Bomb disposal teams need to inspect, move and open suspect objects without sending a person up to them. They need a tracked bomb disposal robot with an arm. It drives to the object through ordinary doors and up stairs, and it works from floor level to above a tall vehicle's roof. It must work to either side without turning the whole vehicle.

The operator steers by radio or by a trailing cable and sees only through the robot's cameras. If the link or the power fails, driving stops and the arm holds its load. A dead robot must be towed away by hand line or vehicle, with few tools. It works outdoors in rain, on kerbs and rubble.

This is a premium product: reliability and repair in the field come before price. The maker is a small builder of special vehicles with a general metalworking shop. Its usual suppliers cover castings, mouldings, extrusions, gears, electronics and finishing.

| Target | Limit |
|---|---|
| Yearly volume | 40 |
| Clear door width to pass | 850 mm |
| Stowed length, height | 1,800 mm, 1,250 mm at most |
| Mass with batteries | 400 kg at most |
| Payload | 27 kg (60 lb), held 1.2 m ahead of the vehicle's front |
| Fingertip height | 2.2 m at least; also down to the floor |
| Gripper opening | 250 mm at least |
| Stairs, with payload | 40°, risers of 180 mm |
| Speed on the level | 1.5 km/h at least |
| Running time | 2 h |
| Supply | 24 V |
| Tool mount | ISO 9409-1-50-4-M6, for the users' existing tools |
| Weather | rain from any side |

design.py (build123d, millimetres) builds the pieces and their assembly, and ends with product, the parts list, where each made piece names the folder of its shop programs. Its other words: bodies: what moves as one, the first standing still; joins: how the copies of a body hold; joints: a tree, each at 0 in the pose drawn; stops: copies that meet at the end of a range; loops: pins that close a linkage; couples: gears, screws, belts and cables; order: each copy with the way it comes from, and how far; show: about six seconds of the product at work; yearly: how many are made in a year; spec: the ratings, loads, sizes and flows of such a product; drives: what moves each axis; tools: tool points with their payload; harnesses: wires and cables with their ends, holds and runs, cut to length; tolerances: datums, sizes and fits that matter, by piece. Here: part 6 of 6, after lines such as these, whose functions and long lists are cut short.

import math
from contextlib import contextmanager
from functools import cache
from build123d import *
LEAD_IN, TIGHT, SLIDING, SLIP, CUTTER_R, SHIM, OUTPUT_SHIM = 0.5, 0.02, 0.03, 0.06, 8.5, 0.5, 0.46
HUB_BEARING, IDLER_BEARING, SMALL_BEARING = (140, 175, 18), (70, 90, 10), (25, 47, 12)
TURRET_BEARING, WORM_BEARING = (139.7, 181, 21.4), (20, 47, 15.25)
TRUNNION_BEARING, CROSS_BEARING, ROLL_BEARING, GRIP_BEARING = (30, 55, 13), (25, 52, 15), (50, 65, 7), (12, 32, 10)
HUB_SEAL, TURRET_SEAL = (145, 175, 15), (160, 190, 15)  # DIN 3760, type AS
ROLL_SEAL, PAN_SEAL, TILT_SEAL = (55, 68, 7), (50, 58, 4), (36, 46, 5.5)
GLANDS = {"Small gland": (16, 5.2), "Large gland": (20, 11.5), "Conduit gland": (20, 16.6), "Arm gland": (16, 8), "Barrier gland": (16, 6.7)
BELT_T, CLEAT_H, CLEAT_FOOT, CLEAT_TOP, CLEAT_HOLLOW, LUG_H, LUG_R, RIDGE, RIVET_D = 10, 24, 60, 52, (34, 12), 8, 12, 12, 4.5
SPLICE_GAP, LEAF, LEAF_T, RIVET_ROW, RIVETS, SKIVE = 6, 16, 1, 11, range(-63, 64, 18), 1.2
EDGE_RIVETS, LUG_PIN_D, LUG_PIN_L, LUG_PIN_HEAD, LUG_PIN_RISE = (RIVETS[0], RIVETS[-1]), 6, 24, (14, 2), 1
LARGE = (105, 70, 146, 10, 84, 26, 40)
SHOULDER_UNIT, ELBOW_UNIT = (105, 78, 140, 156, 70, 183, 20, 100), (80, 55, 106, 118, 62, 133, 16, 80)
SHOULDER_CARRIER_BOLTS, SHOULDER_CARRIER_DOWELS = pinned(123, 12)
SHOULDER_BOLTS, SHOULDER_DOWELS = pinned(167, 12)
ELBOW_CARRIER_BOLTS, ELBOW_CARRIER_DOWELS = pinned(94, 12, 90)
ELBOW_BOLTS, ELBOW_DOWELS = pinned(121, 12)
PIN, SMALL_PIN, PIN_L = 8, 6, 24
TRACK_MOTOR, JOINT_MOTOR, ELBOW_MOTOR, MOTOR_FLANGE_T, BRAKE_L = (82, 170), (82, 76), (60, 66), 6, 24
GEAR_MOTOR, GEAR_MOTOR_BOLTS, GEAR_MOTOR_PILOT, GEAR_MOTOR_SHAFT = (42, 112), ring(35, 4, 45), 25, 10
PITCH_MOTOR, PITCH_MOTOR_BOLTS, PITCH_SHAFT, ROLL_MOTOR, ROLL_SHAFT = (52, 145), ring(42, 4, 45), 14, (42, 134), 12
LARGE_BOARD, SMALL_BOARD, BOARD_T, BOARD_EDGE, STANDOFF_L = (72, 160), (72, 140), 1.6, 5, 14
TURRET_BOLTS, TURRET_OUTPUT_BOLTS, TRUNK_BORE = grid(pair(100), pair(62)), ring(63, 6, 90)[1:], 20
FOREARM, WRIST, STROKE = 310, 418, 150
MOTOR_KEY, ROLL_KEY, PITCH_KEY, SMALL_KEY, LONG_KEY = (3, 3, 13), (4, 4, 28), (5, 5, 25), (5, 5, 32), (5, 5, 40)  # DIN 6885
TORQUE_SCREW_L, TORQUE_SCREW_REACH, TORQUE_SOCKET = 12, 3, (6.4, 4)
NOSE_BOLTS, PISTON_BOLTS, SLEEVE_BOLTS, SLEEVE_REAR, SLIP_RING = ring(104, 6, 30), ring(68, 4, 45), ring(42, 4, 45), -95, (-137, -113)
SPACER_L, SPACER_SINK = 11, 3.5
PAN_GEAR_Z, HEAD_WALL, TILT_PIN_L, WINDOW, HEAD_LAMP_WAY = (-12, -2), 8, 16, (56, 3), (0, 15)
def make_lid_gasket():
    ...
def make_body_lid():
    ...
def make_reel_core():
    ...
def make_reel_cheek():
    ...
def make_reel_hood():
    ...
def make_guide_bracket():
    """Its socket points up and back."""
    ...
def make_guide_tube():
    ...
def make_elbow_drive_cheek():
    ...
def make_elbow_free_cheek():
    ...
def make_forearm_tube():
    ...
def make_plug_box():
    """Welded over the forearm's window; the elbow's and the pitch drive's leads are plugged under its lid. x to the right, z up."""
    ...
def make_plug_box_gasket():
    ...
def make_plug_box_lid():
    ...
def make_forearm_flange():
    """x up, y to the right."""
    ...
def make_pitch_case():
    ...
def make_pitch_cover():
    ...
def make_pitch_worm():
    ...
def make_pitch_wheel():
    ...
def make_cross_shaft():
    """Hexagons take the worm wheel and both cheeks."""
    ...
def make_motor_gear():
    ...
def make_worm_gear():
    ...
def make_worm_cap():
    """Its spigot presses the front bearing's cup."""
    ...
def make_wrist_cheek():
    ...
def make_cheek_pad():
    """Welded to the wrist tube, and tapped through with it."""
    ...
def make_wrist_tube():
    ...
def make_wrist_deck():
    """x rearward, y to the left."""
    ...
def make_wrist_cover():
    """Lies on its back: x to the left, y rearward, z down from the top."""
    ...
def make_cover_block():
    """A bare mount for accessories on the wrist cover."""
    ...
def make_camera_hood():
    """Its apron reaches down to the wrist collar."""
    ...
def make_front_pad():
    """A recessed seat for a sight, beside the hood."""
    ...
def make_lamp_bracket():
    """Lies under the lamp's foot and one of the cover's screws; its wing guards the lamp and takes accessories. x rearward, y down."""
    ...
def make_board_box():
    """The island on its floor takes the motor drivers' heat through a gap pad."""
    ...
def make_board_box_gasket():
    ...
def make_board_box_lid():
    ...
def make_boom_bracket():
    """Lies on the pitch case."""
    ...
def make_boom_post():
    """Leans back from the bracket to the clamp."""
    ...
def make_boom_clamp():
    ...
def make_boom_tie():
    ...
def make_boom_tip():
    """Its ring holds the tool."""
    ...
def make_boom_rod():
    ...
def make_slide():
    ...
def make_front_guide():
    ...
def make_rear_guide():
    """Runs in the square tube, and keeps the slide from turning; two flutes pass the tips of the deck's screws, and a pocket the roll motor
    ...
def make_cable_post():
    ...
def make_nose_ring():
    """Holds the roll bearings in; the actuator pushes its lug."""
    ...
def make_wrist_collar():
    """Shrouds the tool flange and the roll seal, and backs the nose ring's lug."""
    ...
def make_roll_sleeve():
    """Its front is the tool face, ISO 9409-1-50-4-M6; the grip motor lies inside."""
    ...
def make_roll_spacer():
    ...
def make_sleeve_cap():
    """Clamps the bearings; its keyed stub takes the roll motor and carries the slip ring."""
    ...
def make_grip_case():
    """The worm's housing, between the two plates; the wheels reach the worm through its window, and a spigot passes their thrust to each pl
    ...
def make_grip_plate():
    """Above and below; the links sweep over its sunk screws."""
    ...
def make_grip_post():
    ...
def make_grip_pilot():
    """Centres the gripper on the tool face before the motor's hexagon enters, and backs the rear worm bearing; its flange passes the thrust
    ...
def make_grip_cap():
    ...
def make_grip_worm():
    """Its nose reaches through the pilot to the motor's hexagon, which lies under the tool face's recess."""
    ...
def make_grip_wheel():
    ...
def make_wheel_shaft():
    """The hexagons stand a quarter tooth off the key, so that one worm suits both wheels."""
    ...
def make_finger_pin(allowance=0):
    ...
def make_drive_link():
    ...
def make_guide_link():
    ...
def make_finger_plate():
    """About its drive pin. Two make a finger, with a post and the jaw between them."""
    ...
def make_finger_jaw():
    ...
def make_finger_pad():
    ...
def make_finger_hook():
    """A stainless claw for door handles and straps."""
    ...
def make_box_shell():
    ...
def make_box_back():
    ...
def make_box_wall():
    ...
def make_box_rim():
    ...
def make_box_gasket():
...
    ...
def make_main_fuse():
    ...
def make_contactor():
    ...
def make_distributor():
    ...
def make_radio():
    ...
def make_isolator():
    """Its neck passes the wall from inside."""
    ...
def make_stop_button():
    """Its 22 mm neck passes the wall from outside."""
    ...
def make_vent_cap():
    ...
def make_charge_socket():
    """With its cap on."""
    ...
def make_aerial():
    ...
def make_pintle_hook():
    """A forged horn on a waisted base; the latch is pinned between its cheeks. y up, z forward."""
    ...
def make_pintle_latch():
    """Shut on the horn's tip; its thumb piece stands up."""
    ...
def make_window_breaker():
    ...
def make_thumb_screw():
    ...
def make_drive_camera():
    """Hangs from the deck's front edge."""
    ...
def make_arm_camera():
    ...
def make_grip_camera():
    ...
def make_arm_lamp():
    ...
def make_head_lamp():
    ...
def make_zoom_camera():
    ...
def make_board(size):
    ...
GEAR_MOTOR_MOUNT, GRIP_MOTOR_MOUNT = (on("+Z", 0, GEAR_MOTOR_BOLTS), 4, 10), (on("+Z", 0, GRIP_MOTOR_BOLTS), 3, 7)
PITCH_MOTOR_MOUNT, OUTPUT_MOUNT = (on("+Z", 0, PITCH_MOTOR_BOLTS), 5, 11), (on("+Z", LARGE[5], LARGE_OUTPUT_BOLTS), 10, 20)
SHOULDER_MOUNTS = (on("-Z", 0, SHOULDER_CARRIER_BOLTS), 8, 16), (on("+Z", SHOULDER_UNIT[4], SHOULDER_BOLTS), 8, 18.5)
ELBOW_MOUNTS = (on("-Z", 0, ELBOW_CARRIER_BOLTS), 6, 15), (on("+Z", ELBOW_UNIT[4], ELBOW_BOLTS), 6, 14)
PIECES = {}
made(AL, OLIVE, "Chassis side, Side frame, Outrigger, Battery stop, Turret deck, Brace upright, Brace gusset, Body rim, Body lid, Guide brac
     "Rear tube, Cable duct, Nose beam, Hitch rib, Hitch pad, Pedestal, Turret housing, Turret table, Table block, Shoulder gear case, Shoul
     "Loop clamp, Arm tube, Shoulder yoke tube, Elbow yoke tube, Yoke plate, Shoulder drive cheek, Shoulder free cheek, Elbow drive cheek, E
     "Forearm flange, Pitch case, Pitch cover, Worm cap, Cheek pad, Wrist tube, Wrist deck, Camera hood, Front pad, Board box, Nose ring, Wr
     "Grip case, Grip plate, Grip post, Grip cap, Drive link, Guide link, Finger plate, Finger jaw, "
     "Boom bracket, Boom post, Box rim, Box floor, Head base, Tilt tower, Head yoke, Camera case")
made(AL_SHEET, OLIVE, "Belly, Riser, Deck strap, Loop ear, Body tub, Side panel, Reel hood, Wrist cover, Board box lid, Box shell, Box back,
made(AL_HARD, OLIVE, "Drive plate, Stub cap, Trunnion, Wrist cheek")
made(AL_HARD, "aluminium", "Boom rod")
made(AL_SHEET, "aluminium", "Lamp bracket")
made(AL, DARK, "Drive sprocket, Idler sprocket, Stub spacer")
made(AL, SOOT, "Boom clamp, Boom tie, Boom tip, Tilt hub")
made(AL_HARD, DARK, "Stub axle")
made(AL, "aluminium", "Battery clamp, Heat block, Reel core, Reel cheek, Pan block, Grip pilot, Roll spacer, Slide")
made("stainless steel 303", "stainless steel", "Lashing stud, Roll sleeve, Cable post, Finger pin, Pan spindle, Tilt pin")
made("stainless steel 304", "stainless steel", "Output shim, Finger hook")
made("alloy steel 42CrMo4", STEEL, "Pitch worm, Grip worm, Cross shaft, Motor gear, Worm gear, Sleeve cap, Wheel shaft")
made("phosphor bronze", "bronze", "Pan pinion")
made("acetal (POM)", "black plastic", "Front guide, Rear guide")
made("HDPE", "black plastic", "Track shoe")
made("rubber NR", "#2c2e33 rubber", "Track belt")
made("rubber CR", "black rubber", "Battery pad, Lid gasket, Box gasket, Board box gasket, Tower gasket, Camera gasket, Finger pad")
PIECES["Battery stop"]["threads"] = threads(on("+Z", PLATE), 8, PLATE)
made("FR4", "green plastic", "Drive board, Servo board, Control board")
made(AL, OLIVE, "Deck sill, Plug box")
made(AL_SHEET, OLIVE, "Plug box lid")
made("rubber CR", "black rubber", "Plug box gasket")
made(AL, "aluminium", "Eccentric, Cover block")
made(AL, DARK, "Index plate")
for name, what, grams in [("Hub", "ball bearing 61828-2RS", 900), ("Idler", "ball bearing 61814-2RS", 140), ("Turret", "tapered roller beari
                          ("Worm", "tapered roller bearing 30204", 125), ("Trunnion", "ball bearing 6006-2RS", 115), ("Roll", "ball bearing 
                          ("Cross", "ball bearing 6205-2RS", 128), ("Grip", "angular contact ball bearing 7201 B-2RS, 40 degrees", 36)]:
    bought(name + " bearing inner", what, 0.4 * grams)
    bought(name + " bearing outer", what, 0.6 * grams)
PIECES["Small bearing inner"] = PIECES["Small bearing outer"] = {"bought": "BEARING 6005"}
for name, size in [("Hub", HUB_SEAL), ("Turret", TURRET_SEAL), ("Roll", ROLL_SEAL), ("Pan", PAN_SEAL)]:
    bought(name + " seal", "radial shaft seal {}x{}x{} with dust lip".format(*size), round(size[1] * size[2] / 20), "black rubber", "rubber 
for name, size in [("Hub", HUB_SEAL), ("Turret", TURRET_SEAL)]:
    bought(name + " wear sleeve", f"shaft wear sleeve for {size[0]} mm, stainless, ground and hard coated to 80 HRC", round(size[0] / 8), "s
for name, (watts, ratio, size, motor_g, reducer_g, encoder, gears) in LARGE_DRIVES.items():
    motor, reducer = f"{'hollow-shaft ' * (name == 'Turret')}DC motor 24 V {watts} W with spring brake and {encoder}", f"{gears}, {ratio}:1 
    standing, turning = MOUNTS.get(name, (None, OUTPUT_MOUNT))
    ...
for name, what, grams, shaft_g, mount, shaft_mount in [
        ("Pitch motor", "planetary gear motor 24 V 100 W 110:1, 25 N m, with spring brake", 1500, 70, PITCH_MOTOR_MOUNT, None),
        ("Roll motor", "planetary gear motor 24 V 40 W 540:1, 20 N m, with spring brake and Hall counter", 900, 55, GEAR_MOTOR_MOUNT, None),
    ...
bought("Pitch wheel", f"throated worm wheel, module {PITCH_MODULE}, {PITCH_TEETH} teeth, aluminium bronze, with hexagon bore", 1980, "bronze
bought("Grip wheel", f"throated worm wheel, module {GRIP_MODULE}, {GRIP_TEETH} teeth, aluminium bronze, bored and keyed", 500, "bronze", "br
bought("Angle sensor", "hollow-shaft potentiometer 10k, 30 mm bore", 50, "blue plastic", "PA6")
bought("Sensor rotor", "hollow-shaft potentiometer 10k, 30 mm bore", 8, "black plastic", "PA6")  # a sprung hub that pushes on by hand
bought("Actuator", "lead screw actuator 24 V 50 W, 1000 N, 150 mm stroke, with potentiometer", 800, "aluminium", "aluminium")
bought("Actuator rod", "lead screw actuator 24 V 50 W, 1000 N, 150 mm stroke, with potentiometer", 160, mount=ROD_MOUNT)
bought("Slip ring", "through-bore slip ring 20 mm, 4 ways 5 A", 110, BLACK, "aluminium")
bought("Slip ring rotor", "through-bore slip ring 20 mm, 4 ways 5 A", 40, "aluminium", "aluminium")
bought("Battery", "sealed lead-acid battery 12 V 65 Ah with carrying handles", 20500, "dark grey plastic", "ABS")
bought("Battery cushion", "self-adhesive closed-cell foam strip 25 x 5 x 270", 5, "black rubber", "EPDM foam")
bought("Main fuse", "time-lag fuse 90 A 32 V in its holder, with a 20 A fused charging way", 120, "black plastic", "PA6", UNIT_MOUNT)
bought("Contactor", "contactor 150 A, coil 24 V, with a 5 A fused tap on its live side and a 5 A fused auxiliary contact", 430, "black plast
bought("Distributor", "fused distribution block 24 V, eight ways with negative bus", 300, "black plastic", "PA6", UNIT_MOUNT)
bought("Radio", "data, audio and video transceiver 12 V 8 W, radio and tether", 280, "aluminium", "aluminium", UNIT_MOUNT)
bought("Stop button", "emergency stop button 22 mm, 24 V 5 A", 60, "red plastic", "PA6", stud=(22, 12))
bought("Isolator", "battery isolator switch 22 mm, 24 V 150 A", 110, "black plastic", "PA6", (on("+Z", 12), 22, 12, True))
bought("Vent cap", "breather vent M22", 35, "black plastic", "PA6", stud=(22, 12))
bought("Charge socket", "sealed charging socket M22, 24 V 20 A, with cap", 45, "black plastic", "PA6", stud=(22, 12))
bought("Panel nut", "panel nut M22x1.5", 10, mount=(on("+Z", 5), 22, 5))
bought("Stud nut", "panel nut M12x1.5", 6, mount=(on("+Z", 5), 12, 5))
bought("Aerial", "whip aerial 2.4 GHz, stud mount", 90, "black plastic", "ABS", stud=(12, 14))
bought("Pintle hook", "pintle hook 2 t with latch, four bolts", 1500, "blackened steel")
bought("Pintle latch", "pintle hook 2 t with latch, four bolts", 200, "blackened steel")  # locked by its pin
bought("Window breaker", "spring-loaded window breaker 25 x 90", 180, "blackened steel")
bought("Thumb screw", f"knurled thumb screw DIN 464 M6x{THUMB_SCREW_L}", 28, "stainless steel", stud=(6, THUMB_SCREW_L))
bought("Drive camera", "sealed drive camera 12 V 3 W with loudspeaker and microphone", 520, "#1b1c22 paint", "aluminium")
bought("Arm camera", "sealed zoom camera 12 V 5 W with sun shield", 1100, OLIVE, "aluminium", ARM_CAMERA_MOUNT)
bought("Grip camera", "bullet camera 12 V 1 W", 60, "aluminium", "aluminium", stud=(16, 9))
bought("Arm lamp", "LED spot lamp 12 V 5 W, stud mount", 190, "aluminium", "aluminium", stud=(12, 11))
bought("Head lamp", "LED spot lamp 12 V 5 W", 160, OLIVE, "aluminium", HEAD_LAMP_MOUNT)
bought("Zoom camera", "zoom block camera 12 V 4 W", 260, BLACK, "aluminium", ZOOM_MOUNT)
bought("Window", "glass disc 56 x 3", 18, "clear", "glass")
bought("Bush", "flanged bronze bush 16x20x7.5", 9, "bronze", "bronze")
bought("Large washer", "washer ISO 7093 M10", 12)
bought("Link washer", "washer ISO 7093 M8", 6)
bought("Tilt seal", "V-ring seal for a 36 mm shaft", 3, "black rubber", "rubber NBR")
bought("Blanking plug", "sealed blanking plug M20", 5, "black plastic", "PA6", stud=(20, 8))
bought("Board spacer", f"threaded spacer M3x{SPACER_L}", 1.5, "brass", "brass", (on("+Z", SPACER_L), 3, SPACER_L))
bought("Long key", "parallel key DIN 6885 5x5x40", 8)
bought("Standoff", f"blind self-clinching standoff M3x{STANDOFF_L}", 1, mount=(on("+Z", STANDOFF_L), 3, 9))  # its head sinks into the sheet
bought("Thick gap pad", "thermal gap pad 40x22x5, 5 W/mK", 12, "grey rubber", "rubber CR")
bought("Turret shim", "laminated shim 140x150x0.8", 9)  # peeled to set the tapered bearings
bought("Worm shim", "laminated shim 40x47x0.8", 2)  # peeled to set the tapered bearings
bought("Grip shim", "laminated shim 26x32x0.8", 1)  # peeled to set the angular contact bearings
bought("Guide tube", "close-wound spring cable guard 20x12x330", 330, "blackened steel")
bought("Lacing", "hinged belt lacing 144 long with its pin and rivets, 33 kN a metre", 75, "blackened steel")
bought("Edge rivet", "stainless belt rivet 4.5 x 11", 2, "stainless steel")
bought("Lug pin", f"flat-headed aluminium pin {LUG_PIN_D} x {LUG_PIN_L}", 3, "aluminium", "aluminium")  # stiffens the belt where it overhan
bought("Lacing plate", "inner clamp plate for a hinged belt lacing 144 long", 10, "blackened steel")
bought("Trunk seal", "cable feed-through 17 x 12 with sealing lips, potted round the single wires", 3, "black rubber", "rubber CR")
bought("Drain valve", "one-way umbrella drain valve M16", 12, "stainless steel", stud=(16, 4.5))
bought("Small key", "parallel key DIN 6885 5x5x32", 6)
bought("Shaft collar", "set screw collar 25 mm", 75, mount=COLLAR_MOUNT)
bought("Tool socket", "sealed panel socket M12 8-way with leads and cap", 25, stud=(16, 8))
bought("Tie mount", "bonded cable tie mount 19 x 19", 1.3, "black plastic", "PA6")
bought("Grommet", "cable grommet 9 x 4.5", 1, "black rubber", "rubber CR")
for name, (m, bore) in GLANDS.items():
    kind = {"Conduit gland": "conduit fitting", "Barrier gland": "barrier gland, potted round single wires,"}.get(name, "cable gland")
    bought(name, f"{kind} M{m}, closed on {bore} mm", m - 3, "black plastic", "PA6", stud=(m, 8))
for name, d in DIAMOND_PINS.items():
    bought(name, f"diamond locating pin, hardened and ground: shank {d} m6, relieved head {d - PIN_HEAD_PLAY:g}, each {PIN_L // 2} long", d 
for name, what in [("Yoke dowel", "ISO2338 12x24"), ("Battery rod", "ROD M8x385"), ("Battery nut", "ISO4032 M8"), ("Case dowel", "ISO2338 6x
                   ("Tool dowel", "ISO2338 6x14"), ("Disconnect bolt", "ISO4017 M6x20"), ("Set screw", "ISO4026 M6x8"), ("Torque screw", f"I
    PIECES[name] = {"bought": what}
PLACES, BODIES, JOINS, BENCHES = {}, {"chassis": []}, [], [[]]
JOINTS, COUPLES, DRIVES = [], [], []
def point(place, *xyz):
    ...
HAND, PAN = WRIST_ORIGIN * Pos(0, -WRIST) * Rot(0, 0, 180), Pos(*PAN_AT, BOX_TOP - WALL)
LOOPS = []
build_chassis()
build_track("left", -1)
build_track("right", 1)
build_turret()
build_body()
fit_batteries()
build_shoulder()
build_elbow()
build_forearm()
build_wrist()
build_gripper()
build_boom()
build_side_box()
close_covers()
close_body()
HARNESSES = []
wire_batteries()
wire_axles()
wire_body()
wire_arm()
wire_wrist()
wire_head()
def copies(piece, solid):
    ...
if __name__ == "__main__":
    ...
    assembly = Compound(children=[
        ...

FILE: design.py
        *copies("Elbow drive cheek", make_elbow_drive_cheek()),  # Elbow drive cheek
        *copies("Elbow free cheek", make_elbow_free_cheek()),  # Elbow free cheek
        *copies("Forearm tube", make_forearm_tube()),  # Forearm tube
        *copies("Forearm flange", make_forearm_flange()),  # Forearm flange
        *copies("Plug box", make_plug_box()),  # Plug box
        *copies("Plug box gasket", make_plug_box_gasket()),  # Plug box gasket
        *copies("Plug box lid", make_plug_box_lid()),  # Plug box lid
        *copies("Motor gear", make_motor_gear()),  # Motor gear
        *copies("Pitch case", make_pitch_case()),  # Pitch case
        *copies("Cross shaft", make_cross_shaft()),  # Cross shaft
        *copies("Pitch wheel", make_pitch_wheel()),  # Pitch wheel
        *copies("Pitch worm", make_pitch_worm()),  # Pitch worm
        *copies("Worm cap", make_worm_cap()),  # Worm cap
        *copies("Worm gear", make_worm_gear()),  # Worm gear
        *copies("Pitch cover", make_pitch_cover()),  # Pitch cover
        *copies("Wrist tube", make_wrist_tube()),  # Wrist tube
        *copies("Cheek pad", make_cheek_pad()),  # Cheek pad
        *copies("Slide", make_slide()),  # Slide
        *copies("Roll sleeve", make_roll_sleeve()),  # Roll sleeve
        *copies("Nose ring", make_nose_ring()),  # Nose ring
        *copies("Wrist collar", make_wrist_collar()),  # Wrist collar
        *copies("Roll spacer", make_roll_spacer()),  # Roll spacer
        *copies("Sleeve cap", make_sleeve_cap()),  # Sleeve cap
        *copies("Front guide", make_front_guide()),  # Front guide
        *copies("Rear guide", make_rear_guide()),  # Rear guide
        *copies("Cable post", make_cable_post()),  # Cable post
        *copies("Wrist cheek", make_wrist_cheek()),  # Wrist cheek
        *copies("Wrist deck", make_wrist_deck()),  # Wrist deck
        *copies("Wrist cover", make_wrist_cover()),  # Wrist cover
        *copies("Camera hood", make_camera_hood()),  # Camera hood
        *copies("Front pad", make_front_pad()),  # Front pad
        *copies("Lamp bracket", make_lamp_bracket()),  # Lamp bracket
        *copies("Cover block", make_cover_block()),  # Cover block
        *copies("Board box", make_board_box()),  # Board box
        *copies("Servo board", make_board(SMALL_BOARD)),  # Servo board
        *copies("Grip case", make_grip_case()),  # Grip case
        *copies("Wheel shaft", make_wheel_shaft()),  # Wheel shaft
        *copies("Grip wheel", make_grip_wheel()),  # Grip wheel
        *copies("Grip worm", make_grip_worm()),  # Grip worm
        *copies("Grip pilot", make_grip_pilot()),  # Grip pilot
        *copies("Grip cap", make_grip_cap()),  # Grip cap
        *copies("Grip plate", make_grip_plate()),  # Grip plate
        *copies("Grip post", make_grip_post()),  # Grip post
        *copies("Finger pin", make_finger_pin()),  # Finger pin
        *copies("Drive link", make_drive_link()),  # Drive link
        *copies("Guide link", make_guide_link()),  # Guide link
        *copies("Finger plate", make_finger_plate()),  # Finger plate
        *copies("Finger jaw", make_finger_jaw()),  # Finger jaw
        *copies("Finger pad", make_finger_pad()),  # Finger pad
        *copies("Finger hook", make_finger_hook()),  # Finger hook
        *copies("Boom bracket", make_boom_bracket()),  # Boom bracket
        *copies("Boom post", make_boom_post()),  # Boom post
        *copies("Boom clamp", make_boom_clamp()),  # Boom clamp
        *copies("Boom rod", make_boom_rod()),  # Boom rod
        *copies("Boom tie", make_boom_tie()),  # Boom tie
        *copies("Boom tip", make_boom_tip()),  # Boom tip
        *copies("Box shell", make_box_shell()),  # Box shell
        *copies("Box floor", make_box_floor()),  # Box floor
        *copies("Box back", make_box_back()),  # Box back
        *copies("Box wall", make_box_wall()),  # Box wall
        *copies("Box rim", make_box_rim()),  # Box rim
        *copies("Pan block", make_pan_block()),  # Pan block
        *copies("Pan pinion", make_pan_pinion()),  # Pan pinion
        *copies("Pan spindle", make_pan_spindle()),  # Pan spindle
        *copies("Head base", make_head_base()),  # Head base
        *copies("Head cover", make_head_cover()),  # Head cover
        *copies("Tilt tower", make_tilt_tower()),  # Tilt tower
        *copies("Tilt hub", make_tilt_hub()),  # Tilt hub
        *copies("Camera case", make_camera_case()),  # Camera case
        *copies("Tilt pin", make_tilt_pin()),  # Tilt pin
        *copies("Head yoke", make_head_yoke()),  # Head yoke
        *copies("Tower gasket", make_tower_gasket()),  # Tower gasket
        *copies("Tower lid", make_tower_lid()),  # Tower lid
        *copies("Box gasket", make_box_gasket()),  # Box gasket
        *copies("Box cover", make_box_cover()),  # Box cover
        *copies("Board box gasket", make_board_box_gasket()),  # Board box gasket
        *copies("Board box lid", make_board_box_lid()),  # Board box lid
        *copies("Camera gasket", make_camera_gasket()),  # Camera gasket
        *copies("Camera lid", make_camera_lid()),  # Camera lid
        *copies("Lid gasket", make_lid_gasket()),  # Lid gasket
        *copies("Body lid", make_body_lid()),  # Body lid
        *copies("Reel core", make_reel_core()),  # Reel core
        *copies("Reel cheek", make_reel_cheek()),  # Reel cheek
        *copies("Reel hood", make_reel_hood()),  # Reel hood
        *copies("Guide bracket", make_guide_bracket()),  # Guide bracket
        *copies("Tie mount", make_tie_mount()),  # Tie mount
        *copies("Hub bearing inner", make_inner_ring(*HUB_BEARING)),  # Hub bearing inner
        *copies("Hub bearing outer", make_outer_ring(*HUB_BEARING)),  # Hub bearing outer
        *copies("Hub seal", make_sleeved_seal(HUB_SEAL)),  # Hub seal
        *copies("Hub wear sleeve", make_wear_sleeve(HUB_SEAL)),  # Hub wear sleeve
        *copies("Track reducer", make_reducer_case()),  # Track reducer
        *copies("Track sun", make_reducer_sun(LARGE)),  # Track sun
        *copies("Track output", make_reducer_output()),  # Track output
        *copies("Track motor", make_motor(TRACK_MOTOR, LARGE)),  # Track motor
        *copies("Track brake", make_brake(TRACK_MOTOR)),  # Track brake
        *copies("Track rotor", make_rotor(TRACK_MOTOR)),  # Track rotor
        *copies("Shoulder diamond pin", make_diamond_pin(PIN)),  # Shoulder diamond pin
        *copies("Elbow diamond pin", make_diamond_pin(SMALL_PIN)),  # Elbow diamond pin
        *copies("Tool dowel", plain_ring(0, SMALL_PIN, 14)),  # Tool dowel
        *copies("Disconnect bolt", make_hex_bolt(6, 10, 4, 20)),  # Disconnect bolt
        *copies("Large washer", plain_ring(10.5, 30, 2.5)),  # Large washer
        *copies("Link washer", plain_ring(8.4, 24, 2)),  # Link washer
        *copies("Drain valve", make_drain_valve()),  # Drain valve
        *copies("Turret bearing inner", make_inner_ring(*TURRET_BEARING)),  # Turret bearing inner
        *copies("Turret bearing outer", make_outer_ring(*TURRET_BEARING)),  # Turret bearing outer
        *copies("Turret seal", make_sleeved_seal(TURRET_SEAL)),  # Turret seal
        *copies("Turret wear sleeve", make_wear_sleeve(TURRET_SEAL)),  # Turret wear sleeve
        *copies("Turret shim", plain_ring(140, 150, SHIM)),  # Turret shim
        *copies("Turret reducer", make_reducer_case()),  # Turret reducer
        *copies("Turret sun", make_reducer_sun(LARGE)),  # Turret sun
        *copies("Turret output", make_hollow_output()),  # Turret output
        *copies("Turret motor", make_motor(JOINT_MOTOR, LARGE)),  # Turret motor
        *copies("Turret brake", make_brake(JOINT_MOTOR, TRUNK_BORE)),  # Turret brake
        *copies("Turret rotor", make_rotor(JOINT_MOTOR, TRUNK_BORE)),  # Turret rotor
        *copies("Trunk seal", plain_ring(12, 18, 8)),  # Trunk seal
        *copies("Small gland", make_gland(*GLANDS["Small gland"])),  # Small gland
        *copies("Standoff", make_standoff()),  # Standoff
        *copies("Board spacer", plain_ring(3, 5.5, SPACER_L)),  # Board spacer
        *copies("Thick gap pad", make_gap_pad()),  # Thick gap pad
        *copies("Radio", make_radio()),  # Radio
        *copies("Contactor", make_contactor()),  # Contactor
        *copies("Main fuse", make_main_fuse()),  # Main fuse
        *copies("Distributor", make_distributor()),  # Distributor
        *copies("Stop button", make_stop_button()),  # Stop button
        *copies("Panel nut", make_nut(22, 27, 5)),  # Panel nut
        *copies("Isolator", make_isolator()),  # Isolator
        *copies("Vent cap", make_vent_cap()),  # Vent cap
        *copies("Charge socket", make_charge_socket()),  # Charge socket
        *copies("Blanking plug", make_hex_bolt(20, 24, 4, 8)),  # Blanking plug
        *copies("Battery", make_battery()),  # Battery
        *copies("Battery rod", make_stud(8, 385)),  # Battery rod
        *copies("Battery nut", make_nut(8, 13, 6.8)),  # Battery nut
        *copies("Pintle hook", make_pintle_hook()),  # Pintle hook
        *copies("Pintle latch", make_pintle_latch()),  # Pintle latch
        *copies("Window breaker", make_window_breaker()),  # Window breaker
        *copies("Thumb screw", make_thumb_screw()),  # Thumb screw
        *copies("Drive camera", make_drive_camera()),  # Drive camera
        *copies("Idler bearing inner", make_inner_ring(*IDLER_BEARING)),  # Idler bearing inner
        *copies("Idler bearing outer", make_outer_ring(*IDLER_BEARING)),  # Idler bearing outer
        *copies("Lacing", make_lacing()),  # Lacing
        *copies("Lacing plate", make_lacing_plate()),  # Lacing plate
        *copies("Edge rivet", headed_pin(RIVET_D, BELT_T + LEAF_T - 0.1, (9, 2.5))),  # Edge rivet
        *copies("Lug pin", headed_pin(LUG_PIN_D, LUG_PIN_L, LUG_PIN_HEAD)),  # Lug pin
        *copies("Small bearing inner", make_inner_ring(*SMALL_BEARING)),  # Small bearing inner
        *copies("Small bearing outer", make_outer_ring(*SMALL_BEARING)),  # Small bearing outer
        *copies("Shoulder reducer", make_standing_carrier(SHOULDER_UNIT, SHOULDER_MOUNTS[0], SHOULDER_CARRIER_DOWELS, PIN + TIGHT)),  # Shoulder reducer
        *copies("Shoulder sun", make_reducer_sun(SHOULDER_UNIT, SHOULDER_UNIT[4] - 8.5)),  # Shoulder sun
        *copies("Shoulder output", make_turning_case(SHOULDER_UNIT, SHOULDER_MOUNTS[1], SHOULDER_DOWELS, PIN + TIGHT)),  # Shoulder output
        *copies("Shoulder motor", make_motor(JOINT_MOTOR, SHOULDER_UNIT)),  # Shoulder motor
        *copies("Shoulder brake", make_brake(JOINT_MOTOR)),  # Shoulder brake
        *copies("Shoulder rotor", make_rotor(JOINT_MOTOR)),  # Shoulder rotor
        *copies("Trunnion bearing inner", make_inner_ring(*TRUNNION_BEARING)),  # Trunnion bearing inner
        *copies("Trunnion bearing outer", make_outer_ring(*TRUNNION_BEARING)),  # Trunnion bearing outer
        *copies("Angle sensor", make_angle_sensor()),  # Angle sensor
        *copies("Sensor rotor", make_sensor_rotor()),  # Sensor rotor
        *copies("Tool socket", make_tool_socket()),  # Tool socket
        *copies("Yoke dowel", plain_ring(0, 12, 24)),  # Yoke dowel
        *copies("Elbow reducer", make_standing_carrier(ELBOW_UNIT, ELBOW_MOUNTS[0], ELBOW_CARRIER_DOWELS, SMALL_PIN + TIGHT)),  # Elbow reducer
        *copies("Elbow sun", make_reducer_sun(ELBOW_UNIT, ELBOW_UNIT[4] - 8.5)),  # Elbow sun
        *copies("Elbow output", make_turning_case(ELBOW_UNIT, ELBOW_MOUNTS[1], ELBOW_DOWELS, SMALL_PIN + TIGHT)),  # Elbow output
        *copies("Elbow motor", make_motor(ELBOW_MOTOR, ELBOW_UNIT)),  # Elbow motor
        *copies("Elbow brake", make_brake(ELBOW_MOTOR)),  # Elbow brake
        *copies("Elbow rotor", make_rotor(ELBOW_MOTOR)),  # Elbow rotor
        *copies("Pitch motor", make_gear_motor(PITCH_MOTOR, PITCH_SHAFT, PITCH_MOTOR_MOUNT)),  # Pitch motor
        *copies("Pitch motor shaft", make_gear_motor_shaft(PITCH_SHAFT, PITCH_KEY, 32)),  # Pitch motor shaft
        *copies("Cross bearing inner", make_inner_ring(*CROSS_BEARING)),  # Cross bearing inner
        *copies("Cross bearing outer", make_outer_ring(*CROSS_BEARING)),  # Cross bearing outer
        *copies("Worm bearing inner", make_inner_ring(*WORM_BEARING)),  # Worm bearing inner
        *copies("Worm bearing outer", make_outer_ring(*WORM_BEARING)),  # Worm bearing outer
        *copies("Worm shim", plain_ring(40, 46.8, SHIM)),  # Worm shim
        *copies("Grip shim", plain_ring(26, 31.8, SHIM)),  # Grip shim
        *copies("Small key", make_key(*SMALL_KEY)),  # Small key
        *copies("Case dowel", plain_ring(0, 6, 24)),  # Case dowel
        *copies("Roll motor", make_gear_motor(ROLL_MOTOR, ROLL_SHAFT, GEAR_MOTOR_MOUNT)),  # Roll motor
        *copies("Roll motor shaft", make_gear_motor_shaft(ROLL_SHAFT, ROLL_KEY, 42)),  # Roll motor shaft
        *copies("Grip motor", make_grip_motor()),  # Grip motor
        *copies("Grip motor shaft", make_grip_motor_shaft()),  # Grip motor shaft
        *copies("Roll seal", make_seal(*ROLL_SEAL)),  # Roll seal
        *copies("Roll bearing inner", make_inner_ring(*ROLL_BEARING)),  # Roll bearing inner
        *copies("Roll bearing outer", make_outer_ring(*ROLL_BEARING)),  # Roll bearing outer
        *copies("Slip ring", make_slip_ring()),  # Slip ring
        *copies("Slip ring rotor", plain_ring(20, 36, SLIP_RING[1] - SLIP_RING[0])),  # Slip ring rotor
        *copies("Set screw", make_stud(6, 8)),  # Set screw
        *copies("Torque screw", make_stud(6, TORQUE_SCREW_L)),  # Torque screw
        *copies("Grommet", plain_ring(4.5, 9.3, 8)),  # Grommet
        *copies("Actuator", make_actuator()),  # Actuator
        *copies("Actuator rod", make_actuator_rod()),  # Actuator rod
        *copies("Grip camera", make_grip_camera()),  # Grip camera
        *copies("Arm camera", make_arm_camera()),  # Arm camera
        *copies("Arm lamp", make_arm_lamp()),  # Arm lamp
        *copies("Stud nut", make_nut(12, 17, 5)),  # Stud nut
        *copies("Bush", make_bush()),  # Bush
        *copies("Long key", make_key(*LONG_KEY)),  # Long key
        *copies("Grip bearing inner", make_inner_ring(*GRIP_BEARING)),  # Grip bearing inner
        *copies("Grip bearing outer", make_outer_ring(*GRIP_BEARING)),  # Grip bearing outer
        *copies("Conduit gland", make_gland(*GLANDS["Conduit gland"])),  # Conduit gland
        *copies("Large gland", make_gland(*GLANDS["Large gland"])),  # Large gland
        *copies("Arm gland", make_gland(*GLANDS["Arm gland"])),  # Arm gland
        *copies("Barrier gland", make_gland(*GLANDS["Barrier gland"])),  # Barrier gland
        *copies("Pan sensor", make_gear_motor((GEAR_MOTOR[0], 36), GEAR_MOTOR_SHAFT, GEAR_MOTOR_MOUNT)),  # Pan sensor
        *copies("Pan sensor shaft", make_gear_motor_shaft()),  # Pan sensor shaft
        *copies("Pan motor", make_gear_motor(GEAR_MOTOR, GEAR_MOTOR_SHAFT, GEAR_MOTOR_MOUNT)),  # Pan motor
        *copies("Pan motor shaft", make_gear_motor_shaft()),  # Pan motor shaft
        *copies("Shaft collar", make_shaft_collar()),  # Shaft collar
        *copies("Pan seal", make_seal(*PAN_SEAL)),  # Pan seal
        *copies("Tilt seal", make_v_ring()),  # Tilt seal
        *copies("Tilt motor", make_tilt_motor()),  # Tilt motor
        *copies("Tilt motor shaft", make_tilt_motor_shaft()),  # Tilt motor shaft
        *copies("Window", plain_ring(0, *WINDOW)),  # Window
        *copies("Zoom camera", make_zoom_camera()),  # Zoom camera
        *copies("Head lamp", make_head_lamp()),  # Head lamp
        *copies("Reel motor", make_reel_motor()),  # Reel motor
        *copies("Reel motor shaft", make_reel_motor_shaft()),  # Reel motor shaft
        *copies("Guide tube", make_guide_tube()),  # Guide tube
        *copies("Aerial", make_aerial()),  # Aerial
        *copies("Screw M8x16", make_screw(8, 16)),  # Screw M8x16
        *copies("Screw M8x20", make_screw(8, 20)),  # Screw M8x20
        *copies("Screw M5x16", make_screw(5, 16)),  # Screw M5x16
        *copies("Screw M8x25", make_screw(8, 25)),  # Screw M8x25
        *copies("Screw M10x25", make_screw(10, 25)),  # Screw M10x25
        *copies("Screw M8x45", make_screw(8, 45)),  # Screw M8x45
        *copies("Screw M5x20", make_screw(5, 20)),  # Screw M5x20
        *copies("Screw M5x25", make_screw(5, 25)),  # Screw M5x25
        *copies("Button screw M5x12", make_button_screw(5, 12)),  # Button screw M5x12
        *copies("Screw M6x16", make_screw(6, 16)),  # Screw M6x16
        *copies("Screw M3x8", make_screw(3, 8)),  # Screw M3x8
        *copies("Button screw M5x16", make_button_screw(5, 16)),  # Button screw M5x16
        *copies("Screw M10x20", make_screw(10, 20)),  # Screw M10x20
        *copies("Screw M10x120", make_screw(10, 120)),  # Screw M10x120
        *copies("Screw M8x30", make_screw(8, 30)),  # Screw M8x30
        *copies("Screw M4x10", make_screw(4, 10)),  # Screw M4x10
        *copies("Button screw M4x12", make_button_screw(4, 12)),  # Button screw M4x12
        *copies("Screw M10x55", make_screw(10, 55)),  # Screw M10x55
        *copies("Screw M4x16", make_screw(4, 16)),  # Screw M4x16
        *copies("Screw M6x45", make_screw(6, 45)),  # Screw M6x45
        *copies("Screw M6x25", make_screw(6, 25)),  # Screw M6x25
        *copies("Button screw M8x16", make_button_screw(8, 16)),  # Button screw M8x16
        *copies("Screw M4x25", make_screw(4, 25)),  # Screw M4x25
        *copies("Button screw M8x20", make_button_screw(8, 20)),  # Button screw M8x20
        *copies("Button screw M5x10", make_button_screw(5, 10)),  # Button screw M5x10
        *copies("Screw M6x12", make_screw(6, 12)),  # Screw M6x12
        *copies("Screw M6x20", make_screw(6, 20)),  # Screw M6x20
        *copies("Screw M6x110", make_screw(6, 110)),  # Screw M6x110
        *copies("Button screw M6x16", make_button_screw(6, 16)),  # Button screw M6x16
        *copies("Screw M3x6", make_screw(3, 6)),  # Screw M3x6
        *copies("Button screw M4x10", make_button_screw(4, 10)),  # Button screw M4x10
        *copies("Screw M4x6", make_screw(4, 6)),  # Screw M4x6
        *copies("Screw M10x30", make_screw(10, 30)),  # Screw M10x30
        *copies("Button screw M6x12", make_button_screw(6, 12)),  # Button screw M6x12
        *copies("Button screw M4x16", make_button_screw(4, 16)),  # Button screw M4x16
    ])

product = {
    "name": "Tracked bomb disposal robot",
    "yearly": 40,
    "pieces": PIECES,
    "bodies": BODIES,
    "joins": JOINS,
    "joints": JOINTS,
    "loops": LOOPS,
    "couples": COUPLES,
    "drives": DRIVES,
    "stops": [{"joint": "extension", "at": 0, "between": ["Slide-1", "Front guide-1"]}, {"joint": "extension", "at": STROKE, "between": ["Cable post-1", "Wrist tube-1"]}],
    "tools": [{"on": "Grip case-1", "at": point(HAND, 0, 280, 0), "payload_kg": 27}],
    "tolerances": {"together": [["Yoke plate", "Shoulder drive cheek"], ["Yoke plate", "Elbow drive cheek"], ["Pitch case", "Pitch cover"]]},
    "harnesses": HARNESSES,
    "order": BENCHES[0],
    "show": [{"move": {"left track": 360, "right track": 360, "tilt": 90, "reel": 360}, "seconds": 1.5},
             {"move": {"shoulder": 120, "elbow": 95, "wrist pitch": 35, "grip": -25, "tilt": 65}, "seconds": 2},
             {"move": {"shoulder": 130, "elbow": 110, "wrist pitch": 30, "extension": 150}, "seconds": 1},
             {"move": {"grip": 20}, "seconds": 0.6},
             {"move": {"shoulder": 95, "elbow": 120, "wrist pitch": 30, "extension": 0, "wrist roll": 180, "turret": -60, "pan": 40, "tilt": 120}, "seconds": 2}],
    "spec": {"grams": 345000, "volts": 24, "run_hours": 2},
}
